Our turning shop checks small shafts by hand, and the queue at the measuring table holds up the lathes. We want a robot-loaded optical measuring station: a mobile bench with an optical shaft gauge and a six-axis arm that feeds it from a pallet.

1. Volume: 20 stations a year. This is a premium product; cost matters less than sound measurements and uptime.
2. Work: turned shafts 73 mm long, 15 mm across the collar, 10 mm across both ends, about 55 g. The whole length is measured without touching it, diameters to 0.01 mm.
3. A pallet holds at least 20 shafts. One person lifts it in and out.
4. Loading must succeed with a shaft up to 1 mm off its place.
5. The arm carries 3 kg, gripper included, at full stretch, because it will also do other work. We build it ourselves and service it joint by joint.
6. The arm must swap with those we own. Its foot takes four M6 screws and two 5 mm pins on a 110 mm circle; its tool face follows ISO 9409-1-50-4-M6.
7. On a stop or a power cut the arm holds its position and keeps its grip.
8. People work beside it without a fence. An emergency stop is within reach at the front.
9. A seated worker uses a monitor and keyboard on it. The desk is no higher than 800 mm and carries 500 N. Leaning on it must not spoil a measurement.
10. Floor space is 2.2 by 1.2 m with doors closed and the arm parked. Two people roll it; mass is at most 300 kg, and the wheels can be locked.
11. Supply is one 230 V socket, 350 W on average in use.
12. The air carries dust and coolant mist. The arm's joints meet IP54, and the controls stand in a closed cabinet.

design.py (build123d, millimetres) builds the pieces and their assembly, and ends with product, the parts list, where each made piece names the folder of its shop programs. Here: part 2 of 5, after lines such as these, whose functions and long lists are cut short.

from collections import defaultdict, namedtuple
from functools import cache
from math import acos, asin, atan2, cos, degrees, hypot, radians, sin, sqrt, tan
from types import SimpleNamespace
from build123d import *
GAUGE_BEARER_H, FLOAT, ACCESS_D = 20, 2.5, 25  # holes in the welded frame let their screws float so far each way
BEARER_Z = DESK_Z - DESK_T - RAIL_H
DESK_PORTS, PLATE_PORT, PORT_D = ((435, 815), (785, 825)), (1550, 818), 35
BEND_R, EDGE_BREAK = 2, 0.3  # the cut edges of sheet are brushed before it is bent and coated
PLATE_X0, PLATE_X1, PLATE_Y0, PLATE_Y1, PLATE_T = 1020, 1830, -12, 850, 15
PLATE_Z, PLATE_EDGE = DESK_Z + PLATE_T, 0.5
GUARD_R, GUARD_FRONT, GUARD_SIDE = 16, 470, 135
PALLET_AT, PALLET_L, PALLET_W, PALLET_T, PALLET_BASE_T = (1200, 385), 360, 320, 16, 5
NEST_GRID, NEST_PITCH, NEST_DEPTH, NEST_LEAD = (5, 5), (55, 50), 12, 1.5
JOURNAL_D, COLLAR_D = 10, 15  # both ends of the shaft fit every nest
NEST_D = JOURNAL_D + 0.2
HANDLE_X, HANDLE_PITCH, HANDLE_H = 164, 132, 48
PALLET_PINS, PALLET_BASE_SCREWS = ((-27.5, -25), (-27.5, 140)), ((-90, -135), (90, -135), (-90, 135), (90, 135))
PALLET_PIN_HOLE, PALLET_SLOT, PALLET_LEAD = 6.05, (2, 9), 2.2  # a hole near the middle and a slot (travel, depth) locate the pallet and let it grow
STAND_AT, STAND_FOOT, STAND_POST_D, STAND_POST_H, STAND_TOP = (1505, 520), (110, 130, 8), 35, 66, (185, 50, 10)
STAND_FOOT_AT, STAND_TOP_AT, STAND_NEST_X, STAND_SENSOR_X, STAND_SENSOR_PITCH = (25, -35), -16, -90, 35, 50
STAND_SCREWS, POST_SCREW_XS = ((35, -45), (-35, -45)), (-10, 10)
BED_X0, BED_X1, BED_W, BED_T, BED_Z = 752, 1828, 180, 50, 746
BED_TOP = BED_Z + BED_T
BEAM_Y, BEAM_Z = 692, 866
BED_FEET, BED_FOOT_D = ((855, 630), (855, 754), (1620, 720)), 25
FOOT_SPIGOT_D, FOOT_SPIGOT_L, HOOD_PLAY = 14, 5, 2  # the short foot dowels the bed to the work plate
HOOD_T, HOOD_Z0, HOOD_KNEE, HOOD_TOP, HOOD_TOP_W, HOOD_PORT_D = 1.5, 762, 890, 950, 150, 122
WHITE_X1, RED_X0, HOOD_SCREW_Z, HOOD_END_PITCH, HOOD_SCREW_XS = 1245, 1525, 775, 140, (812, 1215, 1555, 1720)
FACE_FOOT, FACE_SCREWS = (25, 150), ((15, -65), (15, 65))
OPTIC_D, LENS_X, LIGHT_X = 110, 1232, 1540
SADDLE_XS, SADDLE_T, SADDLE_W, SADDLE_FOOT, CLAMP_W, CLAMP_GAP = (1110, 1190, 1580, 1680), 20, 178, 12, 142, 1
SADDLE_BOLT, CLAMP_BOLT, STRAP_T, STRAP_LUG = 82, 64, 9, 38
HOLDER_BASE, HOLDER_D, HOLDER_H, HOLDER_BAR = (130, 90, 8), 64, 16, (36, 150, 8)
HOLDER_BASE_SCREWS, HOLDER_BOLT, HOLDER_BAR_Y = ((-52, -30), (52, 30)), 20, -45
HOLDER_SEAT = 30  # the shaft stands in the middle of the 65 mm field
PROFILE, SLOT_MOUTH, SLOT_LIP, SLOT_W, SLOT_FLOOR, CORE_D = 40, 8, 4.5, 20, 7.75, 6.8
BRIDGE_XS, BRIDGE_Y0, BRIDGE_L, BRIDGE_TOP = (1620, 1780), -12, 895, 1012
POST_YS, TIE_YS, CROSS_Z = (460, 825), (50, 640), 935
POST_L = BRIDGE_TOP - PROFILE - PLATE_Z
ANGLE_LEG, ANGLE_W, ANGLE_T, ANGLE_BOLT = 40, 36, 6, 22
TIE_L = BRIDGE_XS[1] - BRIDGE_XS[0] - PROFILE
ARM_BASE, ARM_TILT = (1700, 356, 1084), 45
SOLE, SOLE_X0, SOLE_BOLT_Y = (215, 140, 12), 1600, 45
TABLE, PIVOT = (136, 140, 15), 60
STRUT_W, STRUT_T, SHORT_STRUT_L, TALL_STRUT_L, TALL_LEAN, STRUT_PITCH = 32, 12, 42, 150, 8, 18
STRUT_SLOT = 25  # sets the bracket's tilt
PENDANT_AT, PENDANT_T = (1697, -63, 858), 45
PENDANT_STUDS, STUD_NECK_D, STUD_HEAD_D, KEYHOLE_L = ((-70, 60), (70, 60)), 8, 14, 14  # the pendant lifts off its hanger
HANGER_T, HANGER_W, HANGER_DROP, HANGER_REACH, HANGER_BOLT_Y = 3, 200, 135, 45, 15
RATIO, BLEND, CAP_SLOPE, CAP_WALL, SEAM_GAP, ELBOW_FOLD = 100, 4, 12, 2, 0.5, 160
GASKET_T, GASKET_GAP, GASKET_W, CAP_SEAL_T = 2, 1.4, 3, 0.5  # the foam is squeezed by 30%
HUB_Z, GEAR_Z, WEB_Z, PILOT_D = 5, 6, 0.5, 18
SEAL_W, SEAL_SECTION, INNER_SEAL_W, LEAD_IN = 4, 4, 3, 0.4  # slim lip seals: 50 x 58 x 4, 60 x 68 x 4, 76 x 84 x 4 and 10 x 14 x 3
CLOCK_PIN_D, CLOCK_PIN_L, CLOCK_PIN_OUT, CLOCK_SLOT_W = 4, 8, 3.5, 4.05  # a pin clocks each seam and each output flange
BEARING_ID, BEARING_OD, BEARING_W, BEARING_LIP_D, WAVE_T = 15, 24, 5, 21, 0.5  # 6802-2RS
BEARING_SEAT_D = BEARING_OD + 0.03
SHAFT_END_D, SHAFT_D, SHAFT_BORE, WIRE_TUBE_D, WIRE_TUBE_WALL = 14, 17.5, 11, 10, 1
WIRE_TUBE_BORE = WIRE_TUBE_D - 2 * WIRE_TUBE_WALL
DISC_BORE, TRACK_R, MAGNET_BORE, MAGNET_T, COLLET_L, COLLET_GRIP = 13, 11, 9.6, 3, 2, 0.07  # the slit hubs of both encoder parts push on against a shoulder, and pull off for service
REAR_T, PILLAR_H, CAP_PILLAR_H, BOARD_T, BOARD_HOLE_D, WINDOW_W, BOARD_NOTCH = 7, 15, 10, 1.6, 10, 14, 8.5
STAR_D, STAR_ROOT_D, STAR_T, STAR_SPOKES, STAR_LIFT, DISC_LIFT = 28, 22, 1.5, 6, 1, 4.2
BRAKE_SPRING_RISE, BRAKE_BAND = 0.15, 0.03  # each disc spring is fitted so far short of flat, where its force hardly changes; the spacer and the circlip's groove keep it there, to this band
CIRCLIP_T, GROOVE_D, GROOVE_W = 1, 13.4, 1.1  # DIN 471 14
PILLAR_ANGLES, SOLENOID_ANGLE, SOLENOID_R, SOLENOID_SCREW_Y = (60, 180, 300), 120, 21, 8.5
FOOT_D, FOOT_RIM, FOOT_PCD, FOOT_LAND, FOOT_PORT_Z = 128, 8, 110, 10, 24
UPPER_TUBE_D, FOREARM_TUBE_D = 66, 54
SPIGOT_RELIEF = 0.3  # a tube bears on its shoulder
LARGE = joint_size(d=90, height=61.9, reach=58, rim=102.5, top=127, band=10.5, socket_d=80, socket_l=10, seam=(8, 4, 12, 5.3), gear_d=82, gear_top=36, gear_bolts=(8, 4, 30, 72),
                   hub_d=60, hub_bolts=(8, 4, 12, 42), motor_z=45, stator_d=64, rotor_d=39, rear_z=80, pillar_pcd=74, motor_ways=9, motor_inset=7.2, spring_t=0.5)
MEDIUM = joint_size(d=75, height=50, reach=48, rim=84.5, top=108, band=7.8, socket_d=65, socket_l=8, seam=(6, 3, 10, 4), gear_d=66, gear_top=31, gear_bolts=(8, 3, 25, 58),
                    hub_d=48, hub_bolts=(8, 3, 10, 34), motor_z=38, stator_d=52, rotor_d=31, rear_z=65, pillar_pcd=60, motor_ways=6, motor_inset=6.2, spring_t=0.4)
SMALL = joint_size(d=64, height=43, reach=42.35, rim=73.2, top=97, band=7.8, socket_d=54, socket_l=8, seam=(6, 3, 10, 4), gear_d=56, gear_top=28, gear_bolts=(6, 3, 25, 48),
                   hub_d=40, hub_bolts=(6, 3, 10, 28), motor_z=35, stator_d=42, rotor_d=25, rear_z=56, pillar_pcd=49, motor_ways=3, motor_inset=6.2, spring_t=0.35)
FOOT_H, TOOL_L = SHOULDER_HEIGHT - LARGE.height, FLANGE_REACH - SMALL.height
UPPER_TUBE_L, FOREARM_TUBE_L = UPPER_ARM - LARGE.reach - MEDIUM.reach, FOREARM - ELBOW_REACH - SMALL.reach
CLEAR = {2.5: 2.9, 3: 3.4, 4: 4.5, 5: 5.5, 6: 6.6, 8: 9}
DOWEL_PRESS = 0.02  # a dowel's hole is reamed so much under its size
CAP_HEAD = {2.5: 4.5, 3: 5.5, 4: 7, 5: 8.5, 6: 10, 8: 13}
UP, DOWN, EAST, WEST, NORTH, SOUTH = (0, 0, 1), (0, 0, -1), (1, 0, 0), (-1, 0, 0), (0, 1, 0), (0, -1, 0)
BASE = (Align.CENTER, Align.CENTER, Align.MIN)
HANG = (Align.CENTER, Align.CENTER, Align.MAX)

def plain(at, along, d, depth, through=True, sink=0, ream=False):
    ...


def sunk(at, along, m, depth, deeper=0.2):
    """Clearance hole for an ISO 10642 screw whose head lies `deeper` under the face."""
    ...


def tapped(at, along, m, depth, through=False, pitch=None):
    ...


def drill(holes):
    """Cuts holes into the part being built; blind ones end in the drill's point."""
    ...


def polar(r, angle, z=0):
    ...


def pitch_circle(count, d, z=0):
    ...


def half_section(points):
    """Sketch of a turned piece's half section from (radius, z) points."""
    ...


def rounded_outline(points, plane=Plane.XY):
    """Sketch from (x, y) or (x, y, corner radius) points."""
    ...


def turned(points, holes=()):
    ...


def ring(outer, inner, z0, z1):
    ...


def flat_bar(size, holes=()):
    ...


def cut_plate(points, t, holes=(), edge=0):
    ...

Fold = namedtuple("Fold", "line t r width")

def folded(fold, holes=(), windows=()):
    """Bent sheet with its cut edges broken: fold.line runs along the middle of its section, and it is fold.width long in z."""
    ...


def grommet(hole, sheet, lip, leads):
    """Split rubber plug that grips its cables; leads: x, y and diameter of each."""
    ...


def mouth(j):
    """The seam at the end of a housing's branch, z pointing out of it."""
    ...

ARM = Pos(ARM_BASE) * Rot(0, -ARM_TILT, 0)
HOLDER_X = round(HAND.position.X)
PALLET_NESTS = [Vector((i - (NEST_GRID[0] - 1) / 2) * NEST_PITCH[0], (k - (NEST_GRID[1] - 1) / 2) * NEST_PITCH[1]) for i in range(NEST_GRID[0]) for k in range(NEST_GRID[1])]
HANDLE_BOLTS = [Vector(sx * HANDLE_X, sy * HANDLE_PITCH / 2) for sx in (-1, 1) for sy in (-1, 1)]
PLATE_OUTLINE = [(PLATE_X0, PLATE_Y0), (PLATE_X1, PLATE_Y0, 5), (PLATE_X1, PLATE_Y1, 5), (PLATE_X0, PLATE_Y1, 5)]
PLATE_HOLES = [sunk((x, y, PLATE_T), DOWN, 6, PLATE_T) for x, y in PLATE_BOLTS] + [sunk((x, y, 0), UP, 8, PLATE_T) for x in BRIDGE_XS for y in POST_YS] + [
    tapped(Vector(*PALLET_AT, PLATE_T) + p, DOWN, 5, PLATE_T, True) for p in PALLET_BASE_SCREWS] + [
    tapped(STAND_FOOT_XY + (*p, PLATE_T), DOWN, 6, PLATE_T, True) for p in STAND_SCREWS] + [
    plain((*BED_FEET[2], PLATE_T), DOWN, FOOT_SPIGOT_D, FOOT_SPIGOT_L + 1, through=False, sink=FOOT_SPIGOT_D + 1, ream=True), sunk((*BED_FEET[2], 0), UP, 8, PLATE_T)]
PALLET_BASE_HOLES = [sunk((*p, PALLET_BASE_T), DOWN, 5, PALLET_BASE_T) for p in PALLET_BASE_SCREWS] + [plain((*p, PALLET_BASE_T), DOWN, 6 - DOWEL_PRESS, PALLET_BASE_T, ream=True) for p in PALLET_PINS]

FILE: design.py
PALLET_HOLES = [sunk(p, UP, 6, PALLET_T) for p in HANDLE_BOLTS] + [plain((*PALLET_PINS[0], 0), UP, PALLET_PIN_HOLE, PALLET_T, sink=PALLET_PIN_HOLE + 2 * PALLET_LEAD, ream=True),
                                                                   plain((PALLET_PINS[0][0], -PALLET_W / 2, 5), NORTH, 6, 8, through=False)]
STAND_FOOT_HOLES = [sunk((x - STAND_FOOT_AT[0], -STAND_FOOT_AT[1], 0), UP, 5, STAND_FOOT[2]) for x in POST_SCREW_XS] + [plain((*p, STAND_FOOT[2]), DOWN, CLEAR[6], STAND_FOOT[2]) for p in STAND_SCREWS]
STAND_TOP_HOLES = [sunk((x - STAND_TOP_AT, 0, STAND_TOP[2]), DOWN, 5, STAND_TOP[2]) for x in POST_SCREW_XS] + [plain((STAND_NEST_X - STAND_TOP_AT, 0, STAND_TOP[2]), DOWN, 24, STAND_TOP[2], ream=True)] + [
    tapped((STAND_SENSOR_X - STAND_TOP_AT + side * STAND_SENSOR_PITCH / 2, 14, STAND_TOP[2]), DOWN, 4, STAND_TOP[2], True) for side in (-1, 1)]
STAND_POST_HOLES = [tapped((x, 0, z), way, 5, 11) for x in POST_SCREW_XS for z, way in ((0, UP), (STAND_POST_H, DOWN))]
STAND_POST_SECTION = [(0, 0), (STAND_POST_D / 2 - 0.5, 0), (STAND_POST_D / 2, 0.5), (STAND_POST_D / 2, STAND_POST_H - 0.5), (STAND_POST_D / 2 - 0.5, STAND_POST_H), (0, STAND_POST_H)]
NEST_SEAT, NEST_TOP = -9, 16
NEST_SECTION = [(0, -30), (11.5, -30), (11.97, -29), (11.97, 0), (16, 0), (16, NEST_TOP - 1), (15, NEST_TOP), (0, NEST_TOP)]


def nest_section(seat):
    """A nest from its lead-in down to its floor; the shaft stands on its collar, or, turned over, on the floor."""
    return [(NEST_D / 2 + NEST_LEAD, seat), (NEST_D / 2, seat - NEST_LEAD), (NEST_D / 2, seat - NEST_DEPTH)]


NEST_BORE = [(COLLAR_D / 2 + 0.5 + NEST_LEAD, NEST_TOP), (COLLAR_D / 2 + 0.5, NEST_TOP - NEST_LEAD), (COLLAR_D / 2 + 0.5, NEST_SEAT), *nest_section(NEST_SEAT)]
JOURNAL_R = JOURNAL_D / 2
SHAFT_SECTION = [(0, -NEST_DEPTH + 1), (JOURNAL_R - 0.5, -NEST_DEPTH + 1), (JOURNAL_R, -NEST_DEPTH + 1.5), (JOURNAL_R, 0), (COLLAR_D / 2, 0), (COLLAR_D / 2, 3), (6.5, 3), (6.5, 14), (5.5, 15), (5.5, 34),
                 (JOURNAL_R, 34.5), (JOURNAL_R, 61.5), (JOURNAL_R - 0.5, 62), (0, 62)]
GUARD_Z = 2


@cache
def make_work_plate():
    return cut_plate(PLATE_OUTLINE, PLATE_T, PLATE_HOLES + [plain((*PLATE_PORT, 0), UP, PORT_D, PLATE_T)], PLATE_EDGE)


def edge_guard(length, mitres):
    """Foam bead along z; the plate's corner lies at the origin, the plate toward +x and -y."""
    with BuildPart() as guard:
        with BuildSketch(Plane.XY.offset(-GUARD_R - 1)):
            with Locations((0, GUARD_Z)):
                Circle(GUARD_R)
            Rectangle(2 * GUARD_R, 2 * GUARD_R, align=(Align.MIN, Align.MAX), mode=Mode.SUBTRACT)
        extrude(amount=length + 2 * GUARD_R + 2)
        for z, mitre, keep in ((0, mitres[0], Keep.TOP), (length, mitres[1], Keep.BOTTOM)):
            split(bisect_by=Plane((0, 0, z), z_dir=(-tan(radians(mitre)), 0, 1)), keep=keep)
    return guard.part


@cache
def make_front_guard():
    return edge_guard(GUARD_FRONT, (45, 0))


@cache
def make_side_guard():
    return edge_guard(GUARD_SIDE, (0, -45))


def rounded_rectangle(length, width, r):
    return [(sx * length / 2, sy * width / 2, r) for sx, sy in ((-1, -1), (1, -1), (1, 1), (-1, 1))]


@cache
def make_pallet_base():
    return cut_plate(rounded_rectangle(PALLET_L - 6, PALLET_W - 6, 8), PALLET_BASE_T, PALLET_BASE_HOLES)


@cache
def make_pallet():
    with BuildPart() as pallet:
        extrude(rounded_outline(rounded_rectangle(PALLET_L, PALLET_W, 10)), PALLET_T, dir=UP)
        for width, depth, taper in ((PALLET_PIN_HOLE, PALLET_SLOT[1], 0), (PALLET_PIN_HOLE + 2 * PALLET_LEAD, PALLET_LEAD, 45)):
            with BuildSketch(), Locations(PALLET_PINS[1]):
                SlotCenterToCenter(PALLET_SLOT[0], width, rotation=90)
            extrude(amount=depth, taper=taper, mode=Mode.SUBTRACT)
        drill(PALLET_HOLES + [plain(p + (0, 0, PALLET_T), DOWN, NEST_D, PALLET_T, sink=NEST_D + 2 * NEST_LEAD) for p in PALLET_NESTS])
    return pallet.part


@cache
def make_pallet_handle():
    outer, inner = HANDLE_PITCH / 2 + 11, HANDLE_PITCH / 2 - 11
    with BuildPart() as handle:
        extrude(rounded_outline([(-outer, 0), (-inner, 0), (-inner, HANDLE_H - 15, 12), (inner, HANDLE_H - 15, 12), (inner, 0), (outer, 0), (outer, HANDLE_H, 28), (-outer, HANDLE_H, 28)], Plane.YZ), 12, both=True)
        fillet([e for e in handle.edges() if abs(abs(e.center().X) - 12) < 1e-3 and e.center().Z > 1], 5)
        drill([tapped((0, side * HANDLE_PITCH / 2, 0), UP, 6, 12) for side in (-1, 1)])
    return handle.part


@cache
def make_test_shaft():
    return turned(SHAFT_SECTION)


@cache
def make_stand_foot():
    return flat_bar(STAND_FOOT, STAND_FOOT_HOLES)


@cache
def make_stand_post():
    return turned(STAND_POST_SECTION, STAND_POST_HOLES)


@cache
def make_stand_top():
    return flat_bar(STAND_TOP, STAND_TOP_HOLES)


@cache
def make_regrip_nest():
    return turned([*NEST_SECTION[:-1], *NEST_BORE, (0, NEST_BORE[-1][1])])


@cache
def make_part_sensor():
    with BuildPart() as sensor:
        Box(84, 46, 14, align=BASE)
        with Locations((-18, -8, 14)):
            Box(40, 24, 9, align=BASE)
        with Locations(*[(side * STAND_SENSOR_PITCH / 2, 14, 14) for side in (-1, 1)]):
            CounterBoreHole(CLEAR[4] / 2, 4, 5)
    return sensor.part


# ================================================================ Gauge: pieces on the bed have y = 0 under the optical axis
PILOT_HOLE_D, SADDLE_PIN_DEPTH = 20, 6
BED_HOLES = [plain((BED_FEET[2][0], BED_FEET[2][1] - BEAM_Y, 0), UP, FOOT_SPIGOT_D, FOOT_SPIGOT_L + 1, through=False, sink=FOOT_SPIGOT_D + 1, ream=True)] + [
    tapped((x, y - BEAM_Y, 0), UP, 8, 28) for x, y in BED_FEET] + [tapped((x, side * SADDLE_BOLT, BED_T), DOWN, 6, 16) for x in SADDLE_XS for side in (-1, 1)] + [
    tapped((HOLDER_X + x, y, BED_T), DOWN, 6, 14) for x, y in HOLDER_BASE_SCREWS] + [tapped((RED_X0 + x, y, BED_T), DOWN, 4, 10) for x, y in FACE_SCREWS]
BED_AXIS_HOLES = [plain((x, 0, BED_T), DOWN, 6 - DOWEL_PRESS, SADDLE_PIN_DEPTH + 1, through=False, ream=True) for x in SADDLE_XS] + [
    plain((HOLDER_X, 0, BED_T), DOWN, PILOT_HOLE_D, BED_T, sink=PILOT_HOLE_D + 1, ream=True)]  # reamed in one line, they put lens, holder and backlight on the axis
BED_SIDE_HOLES = [tapped((x, BED_W / 2, HOOD_SCREW_Z - BED_Z), SOUTH, 4, 10) for x in HOOD_SCREW_XS] + [
    tapped((x, side * HOOD_END_PITCH / 2, HOOD_SCREW_Z - BED_Z), way, 4, 10) for x, way in ((BED_X0, EAST), (BED_X1, WEST)) for side in (-1, 1)]
HOOD_PORT_XS, HOOD_PORT_Z, HOOD_GROMMET_D = (785, 1812), 850, 16
HOOD_SIDE, HOOD_SHIFT = (BED_W + HOOD_PLAY + HOOD_T) / 2, HOOD_PLAY / 2  # the rear skirt is screwed to the bed, and the play lies in front
HOOD_LINE = [(-HOOD_SIDE, HOOD_Z0), (-HOOD_SIDE, HOOD_KNEE), (-HOOD_TOP_W / 2, HOOD_TOP), (HOOD_TOP_W / 2, HOOD_TOP), (HOOD_SIDE, HOOD_KNEE), (HOOD_SIDE, HOOD_Z0)]
WHITE_HOOD, RED_HOOD = Fold(HOOD_LINE, HOOD_T, BEND_R, WHITE_X1 - BED_X0), Fold(HOOD_LINE, HOOD_T, BEND_R, BED_X1 - RED_X0)
AXIS_H = BEAM_Z - BED_TOP
SADDLE_HOLES = [plain((side * SADDLE_BOLT, SADDLE_FOOT, SADDLE_T / 2), SOUTH, CLEAR[6], SADDLE_FOOT) for side in (-1, 1)] + [
    tapped((side * CLAMP_BOLT, AXIS_H - CLAMP_GAP / 2, SADDLE_T / 2), SOUTH, 6, 16) for side in (-1, 1)] + [plain((0, 0, SADDLE_T / 2), NORTH, 6.02, SADDLE_PIN_DEPTH + 1.5, through=False, sink=7, ream=True)]
STRAP_HOLES = [plain((side * CLAMP_BOLT, STRAP_LUG, SADDLE_T / 2), SOUTH, CLEAR[6], STRAP_LUG - CLAMP_GAP / 2) for side in (-1, 1)]
HOLDER_BASE_HOLES = [plain((*p, HOLDER_BASE[2]), DOWN, CLEAR[6], HOLDER_BASE[2]) for p in HOLDER_BASE_SCREWS] + [sunk((side * HOLDER_BOLT, 0, 0), UP, 5, HOLDER_BASE[2]) for side in (-1, 1)] + [
    plain((0, 0, HOLDER_BASE[2]), DOWN, PILOT_HOLE_D + 0.5, HOLDER_BASE[2])]
PILOT_R, PILOT_END, HOLDER_BOSS_R, DRAIN_D = PILOT_HOLE_D / 2 - 0.02, -HOLDER_BASE[2] - 6, 9, 5
HOLDER_SECTION = [(0, PILOT_END), (PILOT_R - 0.5, PILOT_END), (PILOT_R, PILOT_END + 0.5), (PILOT_R, 0), (HOLDER_D / 2 - 0.5, 0), (HOLDER_D / 2, 0.5), (HOLDER_D / 2, HOLDER_H - 1), (HOLDER_D / 2 - 1, HOLDER_H),
                  (HOLDER_BOSS_R, HOLDER_H), (HOLDER_BOSS_R, HOLDER_SEAT - 0.5), (HOLDER_BOSS_R - 0.5, HOLDER_SEAT), *nest_section(HOLDER_SEAT), (0, HOLDER_SEAT - NEST_DEPTH)]
HOLDER_HOLES = [plain((0, 0, HOLDER_SEAT - NEST_DEPTH), DOWN, DRAIN_D, HOLDER_SEAT - NEST_DEPTH - PILOT_END)] + [tapped((side * HOLDER_BOLT, 0, 0), UP, 5, HOLDER_H, True) for side in (-1, 1)] + [
    tapped((0, side * HOLDER_BOLT, HOLDER_H), DOWN, 5, HOLDER_H, True) for side in (-1, 1)]
HOLDER_BAR_HOLES = [plain((0, -HOLDER_BAR_Y, HOLDER_BAR[2]), DOWN, 2 * HOLDER_BOSS_R + 1, HOLDER_BAR[2])] + [sunk((0, side * HOLDER_BOLT - HOLDER_BAR_Y, HOLDER_BAR[2]), DOWN, 5, HOLDER_BAR[2]) for side in (-1, 1)]


@cache
def make_optical_bed():
    with BuildPart() as bed:
        with Locations(((BED_X0 + BED_X1) / 2, 0)):
            Box(BED_X1 - BED_X0, BED_W, BED_T, align=BASE)
        drill(BED_HOLES + BED_AXIS_HOLES + BED_SIDE_HOLES)
    return bed.part


GAUGE_BEARER_TOP = BEARER_Z + GAUGE_BEARER_H


def bed_foot_section(h, spigot=0):
    """spigot: how far the foot reaches into a reamed hole at each end."""
    r, neck = BED_FOOT_D / 2, FOOT_SPIGOT_D / 2 - 0.01
    end = [(CLEAR[8] / 2, -spigot), *[(neck - 0.5, -spigot), (neck, 0.5 - spigot), (neck, 0)] * bool(spigot), (r - 0.5, 0), (r, 0.5)]
    return end + [(x, h - z) for x, z in end[::-1]]


@cache
def make_tall_bed_foot():  # stands on the gauge's bearer, through the desk
    return turned(bed_foot_section(BED_Z - GAUGE_BEARER_TOP))


@cache
def make_short_bed_foot():
    return turned(bed_foot_section(BED_Z - PLATE_Z, FOOT_SPIGOT_L))


def hood(fold, screw_xs, port_x, x0):
    return folded(fold, [plain((BED_W / 2 + HOOD_SHIFT, HOOD_SCREW_Z, x - x0), EAST, 5, HOOD_T) for x in screw_xs] + [plain((BED_W / 2 + HOOD_SHIFT, HOOD_PORT_Z, port_x - x0), EAST, HOOD_GROMMET_D, HOOD_T)])


@cache
def make_white_hood():
    return hood(WHITE_HOOD, HOOD_SCREW_XS[:2], HOOD_PORT_XS[0], BED_X0)


@cache
def make_red_hood():
    return hood(RED_HOOD, HOOD_SCREW_XS[2:], HOOD_PORT_XS[1], RED_X0)


@cache
def make_hood_grommet():
    return grommet(HOOD_GROMMET_D, HOOD_T, 2, [(0, 0, 4)])


def hood_end_outline(z0):
    side, top, r = HOOD_SIDE + HOOD_T / 2, HOOD_TOP + HOOD_T / 2, BEND_R + HOOD_T
    return [(-side, z0), (side, z0), (side, HOOD_KNEE, r), (HOOD_TOP_W / 2 + 0.6, top, r), (-HOOD_TOP_W / 2 - 0.6, top, r), (-side, HOOD_KNEE, r)]


@cache
def make_hood_end():
    return cut_plate(hood_end_outline(HOOD_Z0), HOOD_T, [plain((HOOD_SHIFT + side * HOOD_END_PITCH / 2, HOOD_SCREW_Z, 0), UP, 5.5, HOOD_T) for side in (-1, 1)])


@cache
def make_hood_face():
    return cut_plate(hood_end_outline(BED_TOP + 0.5), HOOD_T, [plain((HOOD_SHIFT, BEAM_Z, 0), UP, HOOD_PORT_D, HOOD_T)])


@cache
def make_hood_face_foot():  # the red hood's face stays on the bed, so that the hood slides out from under the bridge
    x, y = FACE_FOOT[0], FACE_FOOT[1] / 2
    return cut_plate([(0, -y), (x, -y, 3), (x, y, 3), (0, y)], HOOD_T, [plain((*p, 0), UP, 5, HOOD_T) for p in FACE_SCREWS])


@cache
def make_lens_saddle():
    foot, cheek, top = SADDLE_W / 2, CLAMP_W / 2, AXIS_H - CLAMP_GAP / 2
    with BuildPart() as saddle:
        with BuildSketch():
            add(rounded_outline([(-foot, 0), (foot, 0), (foot, SADDLE_FOOT), (cheek, SADDLE_FOOT, 5.5), (cheek, top), (-cheek, top), (-cheek, SADDLE_FOOT, 5.5), (-foot, SADDLE_FOOT)]))
            with Locations((0, AXIS_H)):
                Circle(OPTIC_D / 2, mode=Mode.SUBTRACT)
        extrude(amount=SADDLE_T)
        drill(SADDLE_HOLES)
    return saddle.part


@cache
def make_lens_strap():
    cheek, crown = CLAMP_W / 2, OPTIC_D / 2 + STRAP_T
    with BuildPart() as strap:
        with BuildSketch():
            add(rounded_outline([(-cheek, CLAMP_GAP / 2), (cheek, CLAMP_GAP / 2), (cheek, STRAP_LUG), (52, STRAP_LUG, 6), (26, crown, 20), (-26, crown, 20), (-52, STRAP_LUG, 6), (-cheek, STRAP_LUG)]))
            Circle(OPTIC_D / 2, mode=Mode.SUBTRACT)
        extrude(amount=SADDLE_T)
        drill(STRAP_HOLES)
    return strap.part


@cache
def make_telecentric_lens():  # C-mount, 1"-32; the camera looks along its axis, through glass that is drawn solid with the barrel
    r = OPTIC_D / 2
    return turned([(0, 5), (r - 4, 5), (r - 4, 0), (r, 0), (r, 140), (26, 250), (26, 300), (22, 300), (22, 360), (12.7, 360), (12.7, 364), (0, 364)])


@cache
def make_camera():
    with BuildPart() as camera:
        Box(44, 44, 58, align=BASE)
        fillet(camera.edges().filter_by(Axis.Z), 3)
        Cylinder(12.7, 6, align=BASE, mode=Mode.SUBTRACT)
    return camera.part


@cache
def make_optic_window():
    return turned([(0, 0), (OPTIC_D / 2 - 4.05, 0), (OPTIC_D / 2 - 4.05, 3), (0, 3)])


@cache
def make_illuminator():
    r = OPTIC_D / 2
    return turned([(0, 5), (r - 4, 5), (r - 4, 0), (r, 0), (r, 160), (22, 225), (22, 255), (0, 255)])


@cache
def make_holder_base():
    return flat_bar(HOLDER_BASE, HOLDER_BASE_HOLES)


@cache
def make_part_holder():
    return turned(HOLDER_SECTION, HOLDER_HOLES)


@cache
def make_holder_bar():
    return flat_bar(HOLDER_BAR, HOLDER_BAR_HOLES)


# ================================================================ Bridge and arm bracket
def profile_outline():
    """40 x 40 profile with four slots of size 8."""
    half, lip = PROFILE / 2, PROFILE / 2 - SLOT_LIP
    slot = [(half - 2, half), (half, half - 2), (half, SLOT_MOUTH / 2), (lip, SLOT_MOUTH / 2), (lip, SLOT_W / 2), (SLOT_W / 2 + 3, SLOT_W / 2), (SLOT_FLOOR, SLOT_FLOOR - 3)]
    side = [(x, -y) for x, y in slot[1:]] + slot[:0:-1]
    return [(x * c - y * s, x * s + y * c) for c, s in ((1, 0), (0, 1), (-1, 0), (0, -1)) for x, y in side]


PROFILE_CBORE = 14
POST_BOLTS = [((-PROFILE / 2, 0, CROSS_Z - PLATE_Z), EAST)]
BEAM_BOLTS = [((0, PROFILE / 2, y - BRIDGE_Y0), SOUTH) for y in POST_YS]
LEFT_BEAM_BOLTS, RIGHT_BEAM_BOLTS = (BEAM_BOLTS + [((side * PROFILE / 2, 0, y - BRIDGE_Y0), (-side, 0, 0)) for y in TIE_YS] for side in (1, -1))


def core_threads(length):
    return [tapped((0, 0, 0), UP, 8, 22), tapped((0, 0, length), DOWN, 8, 22)]


def profile(length, bolts=(), threads=()):
    with BuildPart() as bar:
        with BuildSketch():
            Polygon(*profile_outline(), align=None)
            Circle(CORE_D / 2, mode=Mode.SUBTRACT)
        extrude(amount=length)
        for at, along in bolts:
            with Locations(Plane(at, z_dir=-Vector(along))):
                CounterBoreHole(CLEAR[8] / 2, PROFILE_CBORE / 2, PROFILE / 2 - SLOT_FLOOR, PROFILE)
        drill(threads)
    return bar.part


@cache
def make_bridge_post():
    return profile(POST_L, POST_BOLTS, core_threads(POST_L))


@cache
def make_left_beam():
    return profile(BRIDGE_L, LEFT_BEAM_BOLTS)


@cache
def make_right_beam():
    return profile(BRIDGE_L, RIGHT_BEAM_BOLTS)


@cache
def make_bridge_tie():
    return profile(TIE_L, threads=core_threads(TIE_L))


@cache
def make_end_cap():  # its ribbed pin is drawn as pressed into the core
    with BuildPart() as cap:
        with BuildSketch():
            RectangleRounded(PROFILE, PROFILE, 3)
        extrude(amount=4)
        Cylinder(CORE_D / 2, 10, align=HANG)
    return cap.part


@cache
def make_corner_angle():  # its legs lie along x and y
    with BuildPart() as angle:
        extrude(rounded_outline([(0, 0), (ANGLE_LEG, 0), (ANGLE_LEG, ANGLE_T, 3), (ANGLE_T, ANGLE_T, 4), (ANGLE_T, ANGLE_LEG, 3), (0, ANGLE_LEG)]), ANGLE_W / 2, both=True)
        drill([plain((ANGLE_BOLT, ANGLE_T, 0), SOUTH, CLEAR[6], ANGLE_T), plain((ANGLE_T, ANGLE_BOLT, 0), WEST, CLEAR[6], ANGLE_T)])
    return angle.part


SOLE_AT = Vector(SOLE_X0 + SOLE[0] / 2, ARM_BASE[1], BRIDGE_TOP)
LOW_PIVOT, HIGH_PIVOT = ((ARM * Pos(side * PIVOT, 0, -TABLE[2] / 2)).position for side in (-1, 1))
STRUT_BOLT_Z = BRIDGE_TOP + SOLE[2] / 2
TALL_PITCH = (HIGH_PIVOT.Z - STRUT_BOLT_Z) / cos(radians(TALL_LEAN))
STRUT_BOLT_XS = (LOW_PIVOT.X - STRUT_PITCH / 2, LOW_PIVOT.X + STRUT_PITCH / 2, HIGH_PIVOT.X + TALL_PITCH * sin(radians(TALL_LEAN)))
SOLE_BOLTS = [Vector(x, ARM_BASE[1] + side * SOLE_BOLT_Y, BRIDGE_TOP) for x in BRIDGE_XS for side in (-1, 1)]
SOLE_HOLES = [plain(p - SOLE_AT + (0, 0, SOLE[2]), DOWN, CLEAR[6], SOLE[2]) for p in SOLE_BOLTS] + [
    tapped((x - SOLE_AT.X, side * SOLE[1] / 2, SOLE[2] / 2), (0, -side, 0), 6, 16) for x in STRUT_BOLT_XS for side in (-1, 1)]
FOOT_BOLTS, FOOT_PINS = pitch_circle(4, FOOT_PCD), [polar(FOOT_PCD / 2, a) for a in (0, 180)]
TABLE_HOLES = [tapped(p + (0, 0, TABLE[2]), DOWN, 6, TABLE[2], True) for p in FOOT_BOLTS] + [plain(p + (0, 0, TABLE[2]), DOWN, 5 - DOWEL_PRESS, TABLE[2], ream=True) for p in FOOT_PINS] + [
    tapped((end * PIVOT, side * TABLE[1] / 2, TABLE[2] / 2), (0, -side, 0), 6, 16) for end in (-1, 1) for side in (-1, 1)]
SHORT_STRUT = (STRUT_W, SHORT_STRUT_L, STRUT_T)
SHORT_STRUT_HOLES = [plain((x, z - BRIDGE_TOP - SHORT_STRUT_L / 2, STRUT_T), DOWN, CLEAR[6], STRUT_T) for x, z in ((-STRUT_PITCH / 2, STRUT_BOLT_Z), (STRUT_PITCH / 2, STRUT_BOLT_Z), (0, LOW_PIVOT.Z))]
TALL_TOE = 6
TALL_STRUT_HOLES = [plain((0, TALL_TOE - TALL_STRUT_L / 2, STRUT_T), DOWN, CLEAR[6], STRUT_T)]
STRUT_SLOT_Y = TALL_TOE + TALL_PITCH - (TALL_STRUT_L + STRUT_SLOT) / 2


@cache
def make_bracket_sole():
    return flat_bar(SOLE, SOLE_HOLES)


@cache
def make_bracket_table():
    return flat_bar(TABLE, TABLE_HOLES)


@cache
def make_short_strut():
    return flat_bar(SHORT_STRUT, SHORT_STRUT_HOLES)


@cache
def make_tall_strut():
    toe = -TALL_STRUT_L / 2 + TALL_TOE - (STRUT_BOLT_Z - BRIDGE_TOP - 0.3) / cos(radians(TALL_LEAN))
    lean = STRUT_W / 2 * tan(radians(TALL_LEAN))
    with BuildPart() as strut:
        with BuildSketch():
            Polygon((-STRUT_W / 2, toe + lean), (STRUT_W / 2, toe - lean), (STRUT_W / 2, TALL_STRUT_L / 2), (-STRUT_W / 2, TALL_STRUT_L / 2), align=None)
            with Locations((0, STRUT_SLOT_Y)):
                SlotCenterToCenter(STRUT_SLOT, CLEAR[6], rotation=90, mode=Mode.SUBTRACT)
        extrude(amount=STRUT_T)
        drill(TALL_STRUT_HOLES)
    return strut.part


HANGER_Y, HANGER_Z = PENDANT_AT[1] + PENDANT_T, BRIDGE_TOP - PROFILE
HANGER = Fold([(HANGER_Y + HANGER_T / 2, HANGER_Z - HANGER_DROP), (HANGER_Y + HANGER_T / 2, HANGER_Z - HANGER_T / 2), (HANGER_Y + HANGER_REACH, HANGER_Z - HANGER_T / 2)], HANGER_T, HANGER_T, HANGER_W)
HANGER_X0 = sum(BRIDGE_XS) / 2 - HANGER_W / 2
SCREEN_AT, SCREEN, STOP_AT, POWER_AT = (-10, 2), (268, 182), (157, 16), (150, 68)


@cache
def make_pendant_hanger():
    with BuildSketch(Plane((HANGER_Y, PENDANT_AT[2], PENDANT_AT[0] - HANGER_X0), x_dir=DOWN, z_dir=EAST)) as keyholes:
        with Locations(*[(-x, z + KEYHOLE_L / 2 + 0.3) for x, z in PENDANT_STUDS]):
            SlotCenterToCenter(KEYHOLE_L, STUD_NECK_D + 0.6, rotation=90)
        with Locations(*[(-x, z + KEYHOLE_L) for x, z in PENDANT_STUDS]):
            Circle(STUD_HEAD_D / 2 + 1.5)
    return folded(HANGER, [plain((HANGER_BOLT_Y, HANGER_Z, x - HANGER_X0), SOUTH, 7, HANGER_T) for x in BRIDGE_XS], [keyholes.sketch])


@cache
def make_pendant():
    neck = HANGER_T + 0.5
    with BuildPart() as pendant:
        extrude(rounded_outline([(-172, -114, 14), (166, -114, 14), (186, 0, 80), (186, 113, 18), (-176, 113, 14)]), PENDANT_T, dir=DOWN)
        fillet(pendant.edges().group_by(Axis.Z)[-1], 6)
        with BuildSketch(), Locations(SCREEN_AT):
            RectangleRounded(SCREEN[0] + 8, SCREEN[1] + 8, 4)  # bezel
        extrude(amount=-1.5, mode=Mode.SUBTRACT)
        with Locations(SCREEN_AT):
            Box(*SCREEN, 4, align=HANG, mode=Mode.SUBTRACT)
        with Locations((-156, 0)):
            Box(1.2, 240, 1, align=HANG, mode=Mode.SUBTRACT)  # seam of the side bumper
        with Locations(*[(*p, -PENDANT_T) for p in PENDANT_STUDS]):
            add(turned([(0, 0), (STUD_NECK_D / 2, 0), (STUD_NECK_D / 2, -neck), (STUD_HEAD_D / 2, -neck), (STUD_HEAD_D / 2, -neck - 1.5), (STUD_NECK_D / 2, -neck - 4), (0, -neck - 4)]))
    return pendant.part


@cache
def make_pendant_screen():
    return flat_bar((*SCREEN, 1))


@cache
def make_stop_collar():
    return turned([(0, 0), (21, 0), (20, 6), (14, 10), (0, 10)])


@cache
def make_stop_button():  # its travel and latch belong to the bought units and aren't drawn
    return turned([(0, 10), (10, 10), (10, 16), (19, 18), (19, 26), (15, 30), (0, 32)])


@cache
def make_power_button():
    return turned([(0, 0), (10, 0), (10, 2), (8, 3), (0, 3)])


# ================================================================ Arm
def seam_points(j, frame=Location()):
    """Where the radial screws of a seam enter, and their ways; frame is the seam, z pointing out of the socket."""
    count, _, _, inset = j.seam
    return [((frame * Pos(p + (0, 0, -inset))).position, Plane(frame).from_local_coords(-p.normalized()) - frame.position) for p in pitch_circle(count, j.branch_d)]


SEAM_SINK = 0.3


def socket_holes(j, frame=Location()):
    return [sunk(at, way, j.seam[1], (j.branch_d - j.socket_d) / 2, SEAM_SINK) for at, way in seam_points(j, frame)]


def clock_pin_place(j, frame=Location()):
    """The radial pin of a spigot, between its screws; z runs outward from its inner end."""
    return frame * Pos(j.socket_d / 2 + CLOCK_PIN_OUT - CLOCK_PIN_L, 0, -j.seam[3]) * Rot(0, 90, 0)


def spigot_holes(j, wall, frame=Location()):
    pin = Plane(clock_pin_place(j, frame)).offset(CLOCK_PIN_L - CLOCK_PIN_OUT)
    return [tapped(at + way * (j.branch_d - j.socket_d) / 2, way, j.seam[1], wall, True) for at, way in seam_points(j, frame)] + [plain(pin.origin, -pin.z_dir, CLOCK_PIN_D - DOWEL_PRESS, wall, ream=True)]


def clock_slot_depth(j):
    return j.seam[3] + CLOCK_PIN_D / 2 + 0.4


def clock_slot(j, frame=Location()):
    """Cuts the slot for the spigot's pin through a socket's wall; the band covers it."""
    with Locations(frame * Pos((j.socket_d + j.branch_d) / 4, 0, 0)):
        Box((j.branch_d - j.socket_d) / 2 + 1, CLOCK_SLOT_W, clock_slot_depth(j), align=HANG, mode=Mode.SUBTRACT)


def socket_section(j, z=0):
    """Bore of a seam socket from its floor to its mouth at z, with the lead-in."""
    r = j.socket_d / 2
    return [(r, z - j.socket_l), (r, z - 0.4), (r + 0.4, z)]


def spigot_section(j, relief=0):
    r, end = j.socket_d / 2 - 0.02, relief - j.socket_l
    return [(r - 0.5, end), (r, end + 0.5), (r, 0)]


def housing_holes(j):
    count, m, _, pcd = j.gear_bolts
    return [tapped(p, UP, m, 2 * m + 1) for p in pitch_circle(count, pcd, j.gear_top)] + [tapped(polar(j.pillar_pcd / 2, a, j.rear_z), DOWN, 3, 6.5) for a in PILLAR_ANGLES] + socket_holes(j, mouth(j))


def rim_plane(j, lift=0):
    return Plane(Pos(0, 0, j.rim) * Rot(0, -CAP_SLOPE, 0)).offset(lift)


def branch_room(j):
    """Diameter and floor of the room behind a branch's socket."""
    return j.socket_d - 10, j.gear_d / 2 + 2


def housing(j):
    with BuildPart() as part:
        with Locations((0, 0, SEAM_GAP)):
            Cylinder(j.d / 2, j.top, rotation=(0, 0, 180), align=BASE)
        with BuildSketch(Plane.YZ), Locations((0, j.height)):
            Circle(j.branch_d / 2)
        extrude(amount=j.reach)
        fillet([e for e in part.edges(Select.NEW) if e.geom_type not in (GeomType.LINE, GeomType.CIRCLE)], BLEND)
        split(bisect_by=rim_plane(j), keep=Keep.BOTTOM)
        revolve(half_section([(0, 0), (j.seal_d / 2 + SEAM_GAP + LEAD_IN, 0), (j.seal_d / 2, SEAM_GAP + LEAD_IN), (j.seal_d / 2, HUB_Z), (j.gear_d / 2 + LEAD_IN, HUB_Z), (j.gear_d / 2, HUB_Z + LEAD_IN),
                              (j.gear_d / 2, j.gear_top), (BEARING_LIP_D / 2, j.gear_top), (BEARING_LIP_D / 2, j.seat_z), (BEARING_SEAT_D / 2, j.seat_z), (BEARING_SEAT_D / 2, j.motor_z - LEAD_IN),
                              (BEARING_SEAT_D / 2 + LEAD_IN, j.motor_z), (j.stator_d / 2 - 2, j.motor_z), (j.stator_d / 2 - 2, j.stack[0]), (j.stator_d / 2, j.stack[0]), (j.stator_d / 2, j.rear_z - LEAD_IN),
                              (j.stator_d / 2 + LEAD_IN, j.rear_z), (j.chamber_d / 2, j.rear_z), (j.chamber_d / 2, j.top), (0, j.top)]), Axis.Z, mode=Mode.SUBTRACT)
        room_d, floor = branch_room(j)
        add(mouth(j) * turned([(0, floor - j.reach), (room_d / 2, floor - j.reach), (room_d / 2, -j.socket_l), *socket_section(j), (0, 0)]), mode=Mode.SUBTRACT)
        with BuildSketch(Plane.YZ.offset(j.window_x)), Locations((0, sum(j.window_z) / 2)):
            SlotOverall(j.window_z[1] - j.window_z[0], WINDOW_W, rotation=90)  # cable window
        extrude(amount=j.reach, mode=Mode.SUBTRACT)
        clock_slot(j, mouth(j))
        drill(housing_holes(j))
    return part.part


FLANGE_RIM = 8


def flange_section(j):
    inner = j.socket_d / 2 - FLANGE_RIM
    bore = WIRE_TUBE_D / 2 + 0.025
    return [(inner, -j.socket_l), *spigot_section(j), (j.neck_d / 2, 0), (j.neck_d / 2, HUB_Z - 0.4), (j.neck_d / 2 - 0.4, HUB_Z), (PILOT_D / 2 - 0.015, HUB_Z), (PILOT_D / 2 - 0.015, HUB_Z + 2), (PILOT_D / 2 - 0.5, HUB_Z + 2.5),
            (bore, HUB_Z + 2.5), (bore, WEB_Z), (inner, WEB_Z)]

def flange_holes(j):
    count, m, _, pcd = j.hub_bolts
    dowel = plain((pcd / 2, 0, HUB_Z), DOWN, CLOCK_PIN_D - DOWEL_PRESS, HUB_Z - WEB_Z, ream=True)
    return [plain(p, DOWN, CLEAR[m], HUB_Z - WEB_Z) for p in pitch_circle(count, pcd, HUB_Z)] + [dowel] + spigot_holes(j, FLANGE_RIM)


def output_flange(j):
    return turned(flange_section(j), flange_holes(j))


def wire_tube_outline(j):
    """From the encoder's end: the magnet ring's seat, which also leads the tube into the inner seal, and its shoulder."""
    seat, r, shoulder = MAGNET_BORE / 2 + 0.01, WIRE_TUBE_D / 2, j.magnet_z - WEB_Z
    end = shoulder + MAGNET_T + COLLET_L
    return [(seat - 0.15, end), (seat, end - 0.5), (seat, shoulder), (r, shoulder), (r, 0)]


def wire_tube(j):
    outline = wire_tube_outline(j)
    return turned([(WIRE_TUBE_BORE / 2, outline[0][1]), *outline, (WIRE_TUBE_BORE / 2, 0)])


CAM_SEAT_R, BEARING_SEAT_R, STAR_SEAT_R, DISC_SEAT_R = SHAFT_END_D / 2 + 0.01, BEARING_ID / 2 + 0.005, SHAFT_END_D / 2 - 0.01, DISC_BORE / 2 + 0.01  # all but the star's are ground


def rotor_shaft_ends(j, stock=0):
    """Outlines from the gear end and from the brake end to the magnets' seat; stock is left for grinding."""
    cam, seat, disc, body, back = CAM_SEAT_R + stock, BEARING_SEAT_R + stock, DISC_SEAT_R + stock, SHAFT_D / 2, j.disc_z + 3.3
    return ([(cam - 0.3, j.cam_z), (cam, j.cam_z + 0.5), (cam, j.gear_top - 0.3), (seat, j.gear_top + 0.5), (seat, j.motor_z), (body, j.motor_z)],
            [(disc - 0.2, back), (disc, back - 0.5), (disc, j.disc_z), (STAR_SEAT_R, j.disc_z), (STAR_SEAT_R, j.star_z - 0.7), (seat, j.star_z - 1.5), (seat, j.rear_z), (body, j.rear_z)])


def rotor_shaft_grooves(j):
    """Radius and lower edge of the reliefs at the bearings' shoulders and of the circlip's groove."""
    return [(BEARING_ID / 2 - 0.2, j.motor_z - GROOVE_W), (BEARING_ID / 2 - 0.2, j.rear_z), (GROOVE_D / 2, j.clip_z + CIRCLIP_T - GROOVE_W)]


def rotor_shaft(j):
    front, back = rotor_shaft_ends(j)
    with BuildPart() as shaft:
        revolve(half_section([(SHAFT_BORE / 2, front[0][1]), *front, *back[::-1], (SHAFT_BORE / 2, back[0][1])]), Axis.Z)
        for r, z in rotor_shaft_grooves(j):
            revolve(half_section([(r, z), (SHAFT_D, z), (SHAFT_D, z + GROOVE_W), (r, z + GROOVE_W)]), Axis.Z, mode=Mode.SUBTRACT)
    return shaft.part


def bearing_plate_section(j):
    r, seat = j.chamber_d / 2 - 0.02, BEARING_SEAT_D / 2
    return [(seat + 0.3, 0), (r - 0.4, 0), (r, 0.4), (r, REAR_T), (BEARING_LIP_D / 2 - 0.5, REAR_T), (BEARING_LIP_D / 2 - 0.5, BEARING_W + WAVE_T), (seat, BEARING_W + WAVE_T), (seat, 0.3)]


SOLENOID_SCREWS = [polar(SOLENOID_R, SOLENOID_ANGLE) + polar(side * SOLENOID_SCREW_Y, SOLENOID_ANGLE + 90) for side in (-1, 1)]


def bearing_plate_holes(j):
    return [plain(polar(j.pillar_pcd / 2, a, REAR_T), DOWN, CLEAR[3], REAR_T) for a in PILLAR_ANGLES] + [tapped(p + (0, 0, REAR_T), DOWN, 2.5, REAR_T, True) for p in SOLENOID_SCREWS]


def notch_x(j):
    return j.stator_d / 2 + 2


def bearing_plate(j):
    with BuildPart() as plate:
        revolve(half_section(bearing_plate_section(j)), Axis.Z)
        with BuildSketch(), Locations((notch_x(j) + 15, 0)):
            SlotCenterToCenter(30, WINDOW_W)  # cable notch
        extrude(amount=REAR_T, mode=Mode.SUBTRACT)
        drill(bearing_plate_holes(j))
    return plate.part


def board_d(j):
    return j.chamber_d - 1


def board_notch_x(j):
    return board_d(j) / 2 - BOARD_NOTCH


def board_plugs(j):
    """All four sockets face the cap; the leads come up to them through the notch, the tube's through the hole in the middle. The two links (JST XH) have the same pin-out; motor (JST XA, latched) and brake (JST PH) fit no other socket."""
    r = board_d(j) / 2
    return {"window": (board_notch_x(j) - 4.6, 0), "tube": (-15, 0), "motor": (-2, j.motor_inset - r), "brake": (board_notch_x(j) - 1.2, 13)}


def drive_board(j):
    with BuildPart() as board:
        with BuildSketch():
            Circle(board_d(j) / 2)
            Circle(BOARD_HOLE_D / 2, mode=Mode.SUBTRACT)
            with Locations(*[polar(j.pillar_pcd / 2, a) for a in PILLAR_ANGLES]):
                Circle(1.6, mode=Mode.SUBTRACT)
            with Locations((board_notch_x(j) + BOARD_NOTCH, 0)):
                RectangleRounded(2 * BOARD_NOTCH, WINDOW_W, 1.5, mode=Mode.SUBTRACT)
        extrude(amount=BOARD_T)
    return board.part


CAP_SEAT, CAP_BEAD = 2, 2.5


def joint_cap(j):
    r, edge = j.d / 2 + 0.5, j.d / 8

    def dome(wall):
        return rounded_outline([(0, j.rim - 15), (r - wall, j.rim - 15), (r - wall, j.top - wall - 1.5, edge - wall), (r / 2, j.top - wall, 60), (0, j.top - wall)], Plane.XZ)

    screws = [polar(j.pillar_pcd / 2, a) for a in PILLAR_ANGLES]
    with BuildPart() as bead:
        add(ring(2 * r + 1, 2 * r - 1, j.rim - 15, j.top))
        split(bisect_by=rim_plane(j, GASKET_GAP + CAP_BEAD), keep=Keep.BOTTOM)
    with BuildPart() as cap:
        revolve(dome(0), Axis.Z)
        revolve(dome(CAP_WALL), Axis.Z, mode=Mode.SUBTRACT)
        with Locations(*[p + (0, 0, j.pillar_top) for p in screws]):
            Cylinder(5, j.top, align=BASE)
        revolve(dome(0), Axis.Z, mode=Mode.INTERSECT)
        add(bead.part)
        split(bisect_by=rim_plane(j, GASKET_GAP), keep=Keep.TOP)
        with Locations(*[p + (0, 0, j.top) for p in screws]):
            CounterBoreHole(CLEAR[3] / 2, 3.75, j.top - j.pillar_top - CAP_SEAT, j.top - j.pillar_top)
    return cap.part


def cap_gasket(j):  # closed-cell EPDM, oval like the sloping rim
    with BuildPart() as gasket:
        with BuildSketch():
            for d, mode in ((j.d + 0.5, Mode.ADD), (j.d + 0.5 - 2 * GASKET_W, Mode.SUBTRACT)):
                SlotOverall(d / cos(radians(CAP_SLOPE)), d, mode=mode)
        extrude(amount=GASKET_T)
    return gasket.part


@cache
def make_cap_seal():  # nylon washer M3
    return ring(7, 3.2, 0, CAP_SEAL_T)


BAND_STRETCH = 1.2


def band_bore(j):
    """The band is stretched over its seam."""
    return j.branch_d - BAND_STRETCH


def seam_band(j):
    return ring(j.d + 0.4, band_bore(j), -j.band, 0)


def gear_seat(j):
    _, m, length, _ = j.gear_bolts
    return j.gear_top + 2 * m - length


def gear_ring(j):
    count, m, _, pcd = j.gear_bolts
    r, bore = j.gear_d / 2 - 0.01, j.hub_d / 2 + 0.03
    with BuildPart() as part:
        revolve(half_section([(bore, GEAR_Z), (r, GEAR_Z), (r, j.gear_top - 0.5), (r - 0.5, j.gear_top), (bore, j.gear_top), (bore, GEAR_Z + 8), (bore + 1, GEAR_Z + 7), (bore + 1, GEAR_Z + 4), (bore, GEAR_Z + 3)]), Axis.Z)
        with Locations(Plane.XY.offset(GEAR_Z).rotated((180, 0, 0))), Locations(*pitch_circle(count, pcd)):
            CounterBoreHole(CLEAR[m] / 2, CAP_HEAD[m] / 2 + 0.2, gear_seat(j) - GEAR_Z)
    return part.part


def hub_threads(j):
    count, m, length, pcd = j.hub_bolts
    return [tapped(p, UP, m, length - 3) for p in pitch_circle(count, pcd, HUB_Z)]


def flexspline(j):
    r, floor = j.hub_d / 2, j.cam_z - INNER_SEAL_W - 1
    race = [(r, GEAR_Z + 3.02), (r + 1, GEAR_Z + 4.02), (r + 1, GEAR_Z + 6.98), (r, GEAR_Z + 7.98)]
    dowel = plain((j.hub_bolts[3] / 2, 0, HUB_Z), UP, CLOCK_PIN_D + 0.02, CLOCK_PIN_L / 2 + 1, through=False, sink=CLOCK_PIN_D + 0.8)
    return turned([(PILOT_D / 2, HUB_Z), (r, HUB_Z), *race, (r, j.gear_top - 1), (r - 0.8, j.gear_top - 1), (r - 0.8, floor), (6, floor), (6, HUB_Z + 3), (PILOT_D / 2, HUB_Z + 3)], hub_threads(j) + [dowel])


def wave_generator(j):  # its hub holds the inner seal at one end, and stops on the bearing's inner ring at the other
    r, bore, hub, face = j.hub_d / 2 - 0.85, SHAFT_END_D / 2, SPACER_D / 2, j.gear_top - 1.5
    return turned([(bore, j.cam_z - INNER_SEAL_W), (hub, j.cam_z - INNER_SEAL_W), (hub, j.cam_z), (r - 0.5, j.cam_z), (r, j.cam_z + 0.5), (r, face), (hub, face), (hub, j.seat_z), (SPACER_BORE / 2, j.seat_z),
                   (SPACER_BORE / 2, face + 0.6), (bore, face)])


def lip_seal(shaft, bore, width):
    """Drawn as sold: the case a little over its bore, the lip a little under its shaft."""
    r, case = shaft / 2, bore / 2 + 0.1
    return turned([(r + 0.5, 0), (case, 0), (case, width), (r + 0.5, width), (r - 0.2, 0.6 * width), (r - 0.2, 0.4 * width)])


def output_seal(j):
    return lip_seal(j.neck_d, j.seal_d, SEAL_W)


@cache
def make_inner_seal():  # keeps the gear's grease out of the hollow shaft
    return lip_seal(WIRE_TUBE_D, SHAFT_END_D, INNER_SEAL_W)


def stator(j):
    (z0, z1), r, bore = j.stack, j.stator_d / 2 - 0.025, j.rotor_d / 2 + 0.5
    return turned([(bore, z0), (bore + 1, z0 - 2.5), (r - 2.5, z0 - 2.5), (r - 2.5, z0), (r, z0), (r, z1), (r - 2.5, z1), (r - 2.5, z1 + 2.5), (bore + 1, z1 + 2.5), (bore, z1)])


def rotor(j):
    return ring(j.rotor_d, SHAFT_D + 0.05, *j.stack)


@cache
def make_bearing_inner():
    return ring(17.9, BEARING_ID, 0, BEARING_W)


@cache
def make_bearing_outer():
    return ring(BEARING_OD, 18, 0, BEARING_W)


@cache
def make_wave_spring():  # drawn as a flat ring of its fitted height
    return ring(BEARING_OD - 0.3, 19, 0, WAVE_T)


SPACER_D, SPACER_BORE, SPACER_L = 17.8, 15.25, REAR_T + STAR_LIFT - BEARING_W


@cache
def make_brake_spacer():
    return ring(SPACER_D, SPACER_BORE, 0, SPACER_L)


@cache
def make_brake_spring(t):  # disc spring, as fitted
    inner, outer, h = SHAFT_END_D / 2 + 0.1, STAR_ROOT_D / 2, t + BRAKE_SPRING_RISE
    return turned([(inner, h - t), (outer - 0.5, 0), (outer, 0), (outer, t), (inner + 0.7, h), (inner, h)])


@cache
def make_circlip():  # DIN 471 14
    with BuildPart() as clip:
        with BuildSketch():
            with Locations((-0.5, 0)):
                Circle(GROOVE_D / 2 + 1.6)
            with Locations(*[polar(GROOVE_D / 2 + 1.7, side * 16) for side in (-1, 1)]):
                Circle(1.8)
                Circle(0.85, mode=Mode.SUBTRACT)
            Circle(GROOVE_D / 2, mode=Mode.SUBTRACT)
            Rectangle(GROOVE_D, 1.4, align=(Align.MIN, Align.CENTER), mode=Mode.SUBTRACT)
        extrude(amount=CIRCLIP_T)
    return clip.part


@cache
def make_brake_star():
    with BuildPart() as star:
        with BuildSketch() as outline:
            Circle(STAR_ROOT_D / 2)
            with PolarLocations(STAR_D / 4, STAR_SPOKES):
                Rectangle(STAR_D / 2, 3)
            fillet(outline.vertices(), 0.8)
            Circle(SHAFT_END_D / 2 + 0.1, mode=Mode.SUBTRACT)
        extrude(amount=STAR_T)
    return star.part


BRAKE_PIN_AT, BRAKE_STROKE = Pos(2.5, 0, 2) * Rot(0, -90, 0), 3


@cache
def make_brake_pin():  # drawn in, as under power
    return turned([(0, 0), (1.5, 0), (1.5, 8.6), (1.1, 9), (0, 9)])


@cache
def make_brake_solenoid():
    with BuildPart() as solenoid:
        Box(10.4, 11, 8, align=BASE)
        with BuildSketch():
            SlotCenterToCenter(2 * SOLENOID_SCREW_Y, 5.4, rotation=90)
        extrude(amount=1.5)
        with Locations(BRAKE_PIN_AT):
            Cylinder(1.53, 10, align=BASE, mode=Mode.SUBTRACT)
        drill([plain((0, side * SOLENOID_SCREW_Y, 1.5), DOWN, 2.7, 1.5) for side in (-1, 1)])
    return solenoid.part


def on_collet(outline, d):
    """A ring that slides on a seat of diameter d; four springy jaws stand on its hub, where the outline ends, and grip the seat."""
    bore, jaw, root = d / 2 + 0.02, (d - COLLET_GRIP) / 2, outline[-1][1]
    with BuildPart() as part:
        revolve(half_section([(bore, 0), *outline, (bore + 0.7, root), (bore + 0.7, root + COLLET_L), (jaw, root + COLLET_L), (jaw, root + COLLET_L / 2), (bore, root)]), Axis.Z)
        with BuildSketch(Plane.XY.offset(root)), PolarLocations(bore, 4, 45):
            Rectangle(2, 0.8)
        extrude(amount=COLLET_L, mode=Mode.SUBTRACT)
    return part.part


@cache
def make_code_disc():
    return on_collet([(TRACK_R + 0.2, 0), (TRACK_R + 0.2, 7), (TRACK_R + 1.5, 7), (TRACK_R + 1.5, 8), (TRACK_R - 1, 8), (TRACK_R - 1, 1)], DISC_BORE)


@cache
def make_magnet_ring():
    return on_collet([(9.5, 0), (9.5, MAGNET_T)], MAGNET_BORE)


def pillar(h, stud):
    with BuildPart() as part:
        with BuildSketch():
            RegularPolygon(2.5, 6, major_radius=False)
        extrude(amount=h)
        Cylinder(1.5, stud, align=HANG)
        drill([tapped((0, 0, h), DOWN, 3, 7)])
    return part.part


@cache
def make_board_pillar():
    return pillar(PILLAR_H, 12)


@cache
def make_cap_pillar():
    return pillar(CAP_PILLAR_H, 6)


SLIP_RING_STUB = 10


@cache
def make_slip_ring_stator():
    return turned([(3.05, 0), (6.25, 0), (6.25, 13), (0, 13), (0, 11.1), (4.05, 11.1), (4.05, 1.9), (3.05, 1.9)])


@cache
def make_slip_ring_rotor():
    return turned([(0, -SLIP_RING_STUB), (2.6, -SLIP_RING_STUB), (3, 0.8 - SLIP_RING_STUB), (3, 2), (4, 2), (4, 11), (0, 11)])


@cache
def make_slip_ring_sleeve():  # the wire tube turns the slip ring through it
    return ring(WIRE_TUBE_BORE + 0.3, 5.8, 0, 5.5)


@cache
def make_tube_guide():  # centres the far end of the wire tube, and rounds the cable's way into it
    spigot, neck, top = WIRE_TUBE_BORE / 2 - 0.2, BOARD_HOLE_D / 2 - 0.1, BOARD_T + 1.2
    return turned([(2.7, -6.5), (spigot - 0.3, -6.5), (spigot, -5.5), (spigot, 0), (neck, 0), (neck, BOARD_T), (6.25, BOARD_T), (6.25, top), (4.2, top), (3.1, top - 1.1), (2.7, 0)])


FOOT_SECTION = [(47, 0), (FOOT_D / 2 - 0.5, 0), (FOOT_D / 2, 0.5), (FOOT_D / 2, FOOT_RIM), (FOOT_D / 2 - 4, FOOT_LAND + 1.5), (LARGE.d / 2, FOOT_H - LARGE.band - 2), (LARGE.d / 2, FOOT_H - LARGE.band - 0.2), (LARGE.branch_d / 2, FOOT_H - LARGE.band - 0.2), (LARGE.branch_d / 2, FOOT_H),
                *socket_section(LARGE, FOOT_H)[::-1], (36, FOOT_H - LARGE.socket_l), (36, FOOT_H - LARGE.socket_l - 4), (40, FOOT_H - LARGE.socket_l - 8), (47, 35)]
FOOT_POCKET_D, FOOT_PORT_R, FOOT_PORT_D = 13, 55, 20
FOOT_HOLES = [plain(p, UP, CLEAR[6], FOOT_LAND) for p in FOOT_BOLTS] + [plain(p, UP, d, 8, through=False, ream=True) for p, d in zip(FOOT_PINS, (5.05, 5.2))]
FOOT_SIDE_HOLES = socket_holes(LARGE, Pos(0, 0, FOOT_H)) + [tapped((0, FOOT_PORT_R, FOOT_PORT_Z), SOUTH, 12, 9, True)]


@cache
def make_arm_foot():
    with BuildPart() as foot:
        revolve(half_section(FOOT_SECTION), Axis.Z)
        with Locations(*[p + (0, 0, FOOT_LAND) for p in FOOT_BOLTS]):
            Cylinder(FOOT_POCKET_D / 2, FOOT_H, align=BASE, mode=Mode.SUBTRACT)
        with Locations(Plane((0, FOOT_PORT_R, FOOT_PORT_Z), z_dir=NORTH)):
            Cylinder(FOOT_PORT_D / 2, 12, align=BASE, mode=Mode.SUBTRACT)  # seat of the cable gland
        clock_slot(LARGE, Pos(0, 0, FOOT_H))
        drill(FOOT_HOLES + FOOT_SIDE_HOLES)
    return foot.part


FOOT_PLUG, FOOT_PLUG_Y = (14, 34, 10), -4


@cache
def make_foot_plug():
    with BuildPart() as plug:
        Box(*FOOT_PLUG, align=BASE)
        with Locations((0, 0, FOOT_PLUG[2])):
            Box(4, 12, 2, align=BASE)  # latch
    return plug.part


def link_tube_section(near, far, length, d, bores):
    """A tube that flares out to both seams; z runs from the near seam. bores: the wide bore from the near end, and the narrow one at the far end."""
    def end(j):
        flare = (j.d - d) / 2
        return [*spigot_section(j, SPIGOT_RELIEF), (j.d / 2, 0), (j.d / 2, 2.5), (d / 2 + 0.2 * flare, 2.5 + 1.2 * flare), (d / 2, 2.5 + 2 * flare)]

    step = [(bores[1] / 2, length - 10), (bores[0] / 2, length - 10)] if bores[0] != bores[1] else []
    return [(bores[0] / 2, SPIGOT_RELIEF - near.socket_l), *end(near), *[(r, length - z) for r, z in end(far)[::-1]], (bores[1] / 2, length + far.socket_l - SPIGOT_RELIEF), *step]


def link_tube_holes(near, far, length, bores, turn):
    """turn: of the far seam against the near one."""
    return spigot_holes(near, (near.socket_d - bores[0]) / 2) + spigot_holes(far, (far.socket_d - bores[1]) / 2, Pos(0, 0, length) * Rot(0, 0, turn) * Rot(180, 0, 0))


UPPER_BORES, FOREARM_BORES = (61, 54), (45, 45)
UPPER_TUBE_SECTION, UPPER_TUBE_HOLES = link_tube_section(LARGE, MEDIUM, UPPER_TUBE_L, UPPER_TUBE_D, UPPER_BORES), link_tube_holes(LARGE, MEDIUM, UPPER_TUBE_L, UPPER_BORES, 0)
FOREARM_TUBE_SECTION, FOREARM_TUBE_HOLES = link_tube_section(SMALL, SMALL, FOREARM_TUBE_L, FOREARM_TUBE_D, FOREARM_BORES), link_tube_holes(SMALL, SMALL, FOREARM_TUBE_L, FOREARM_BORES, 180)
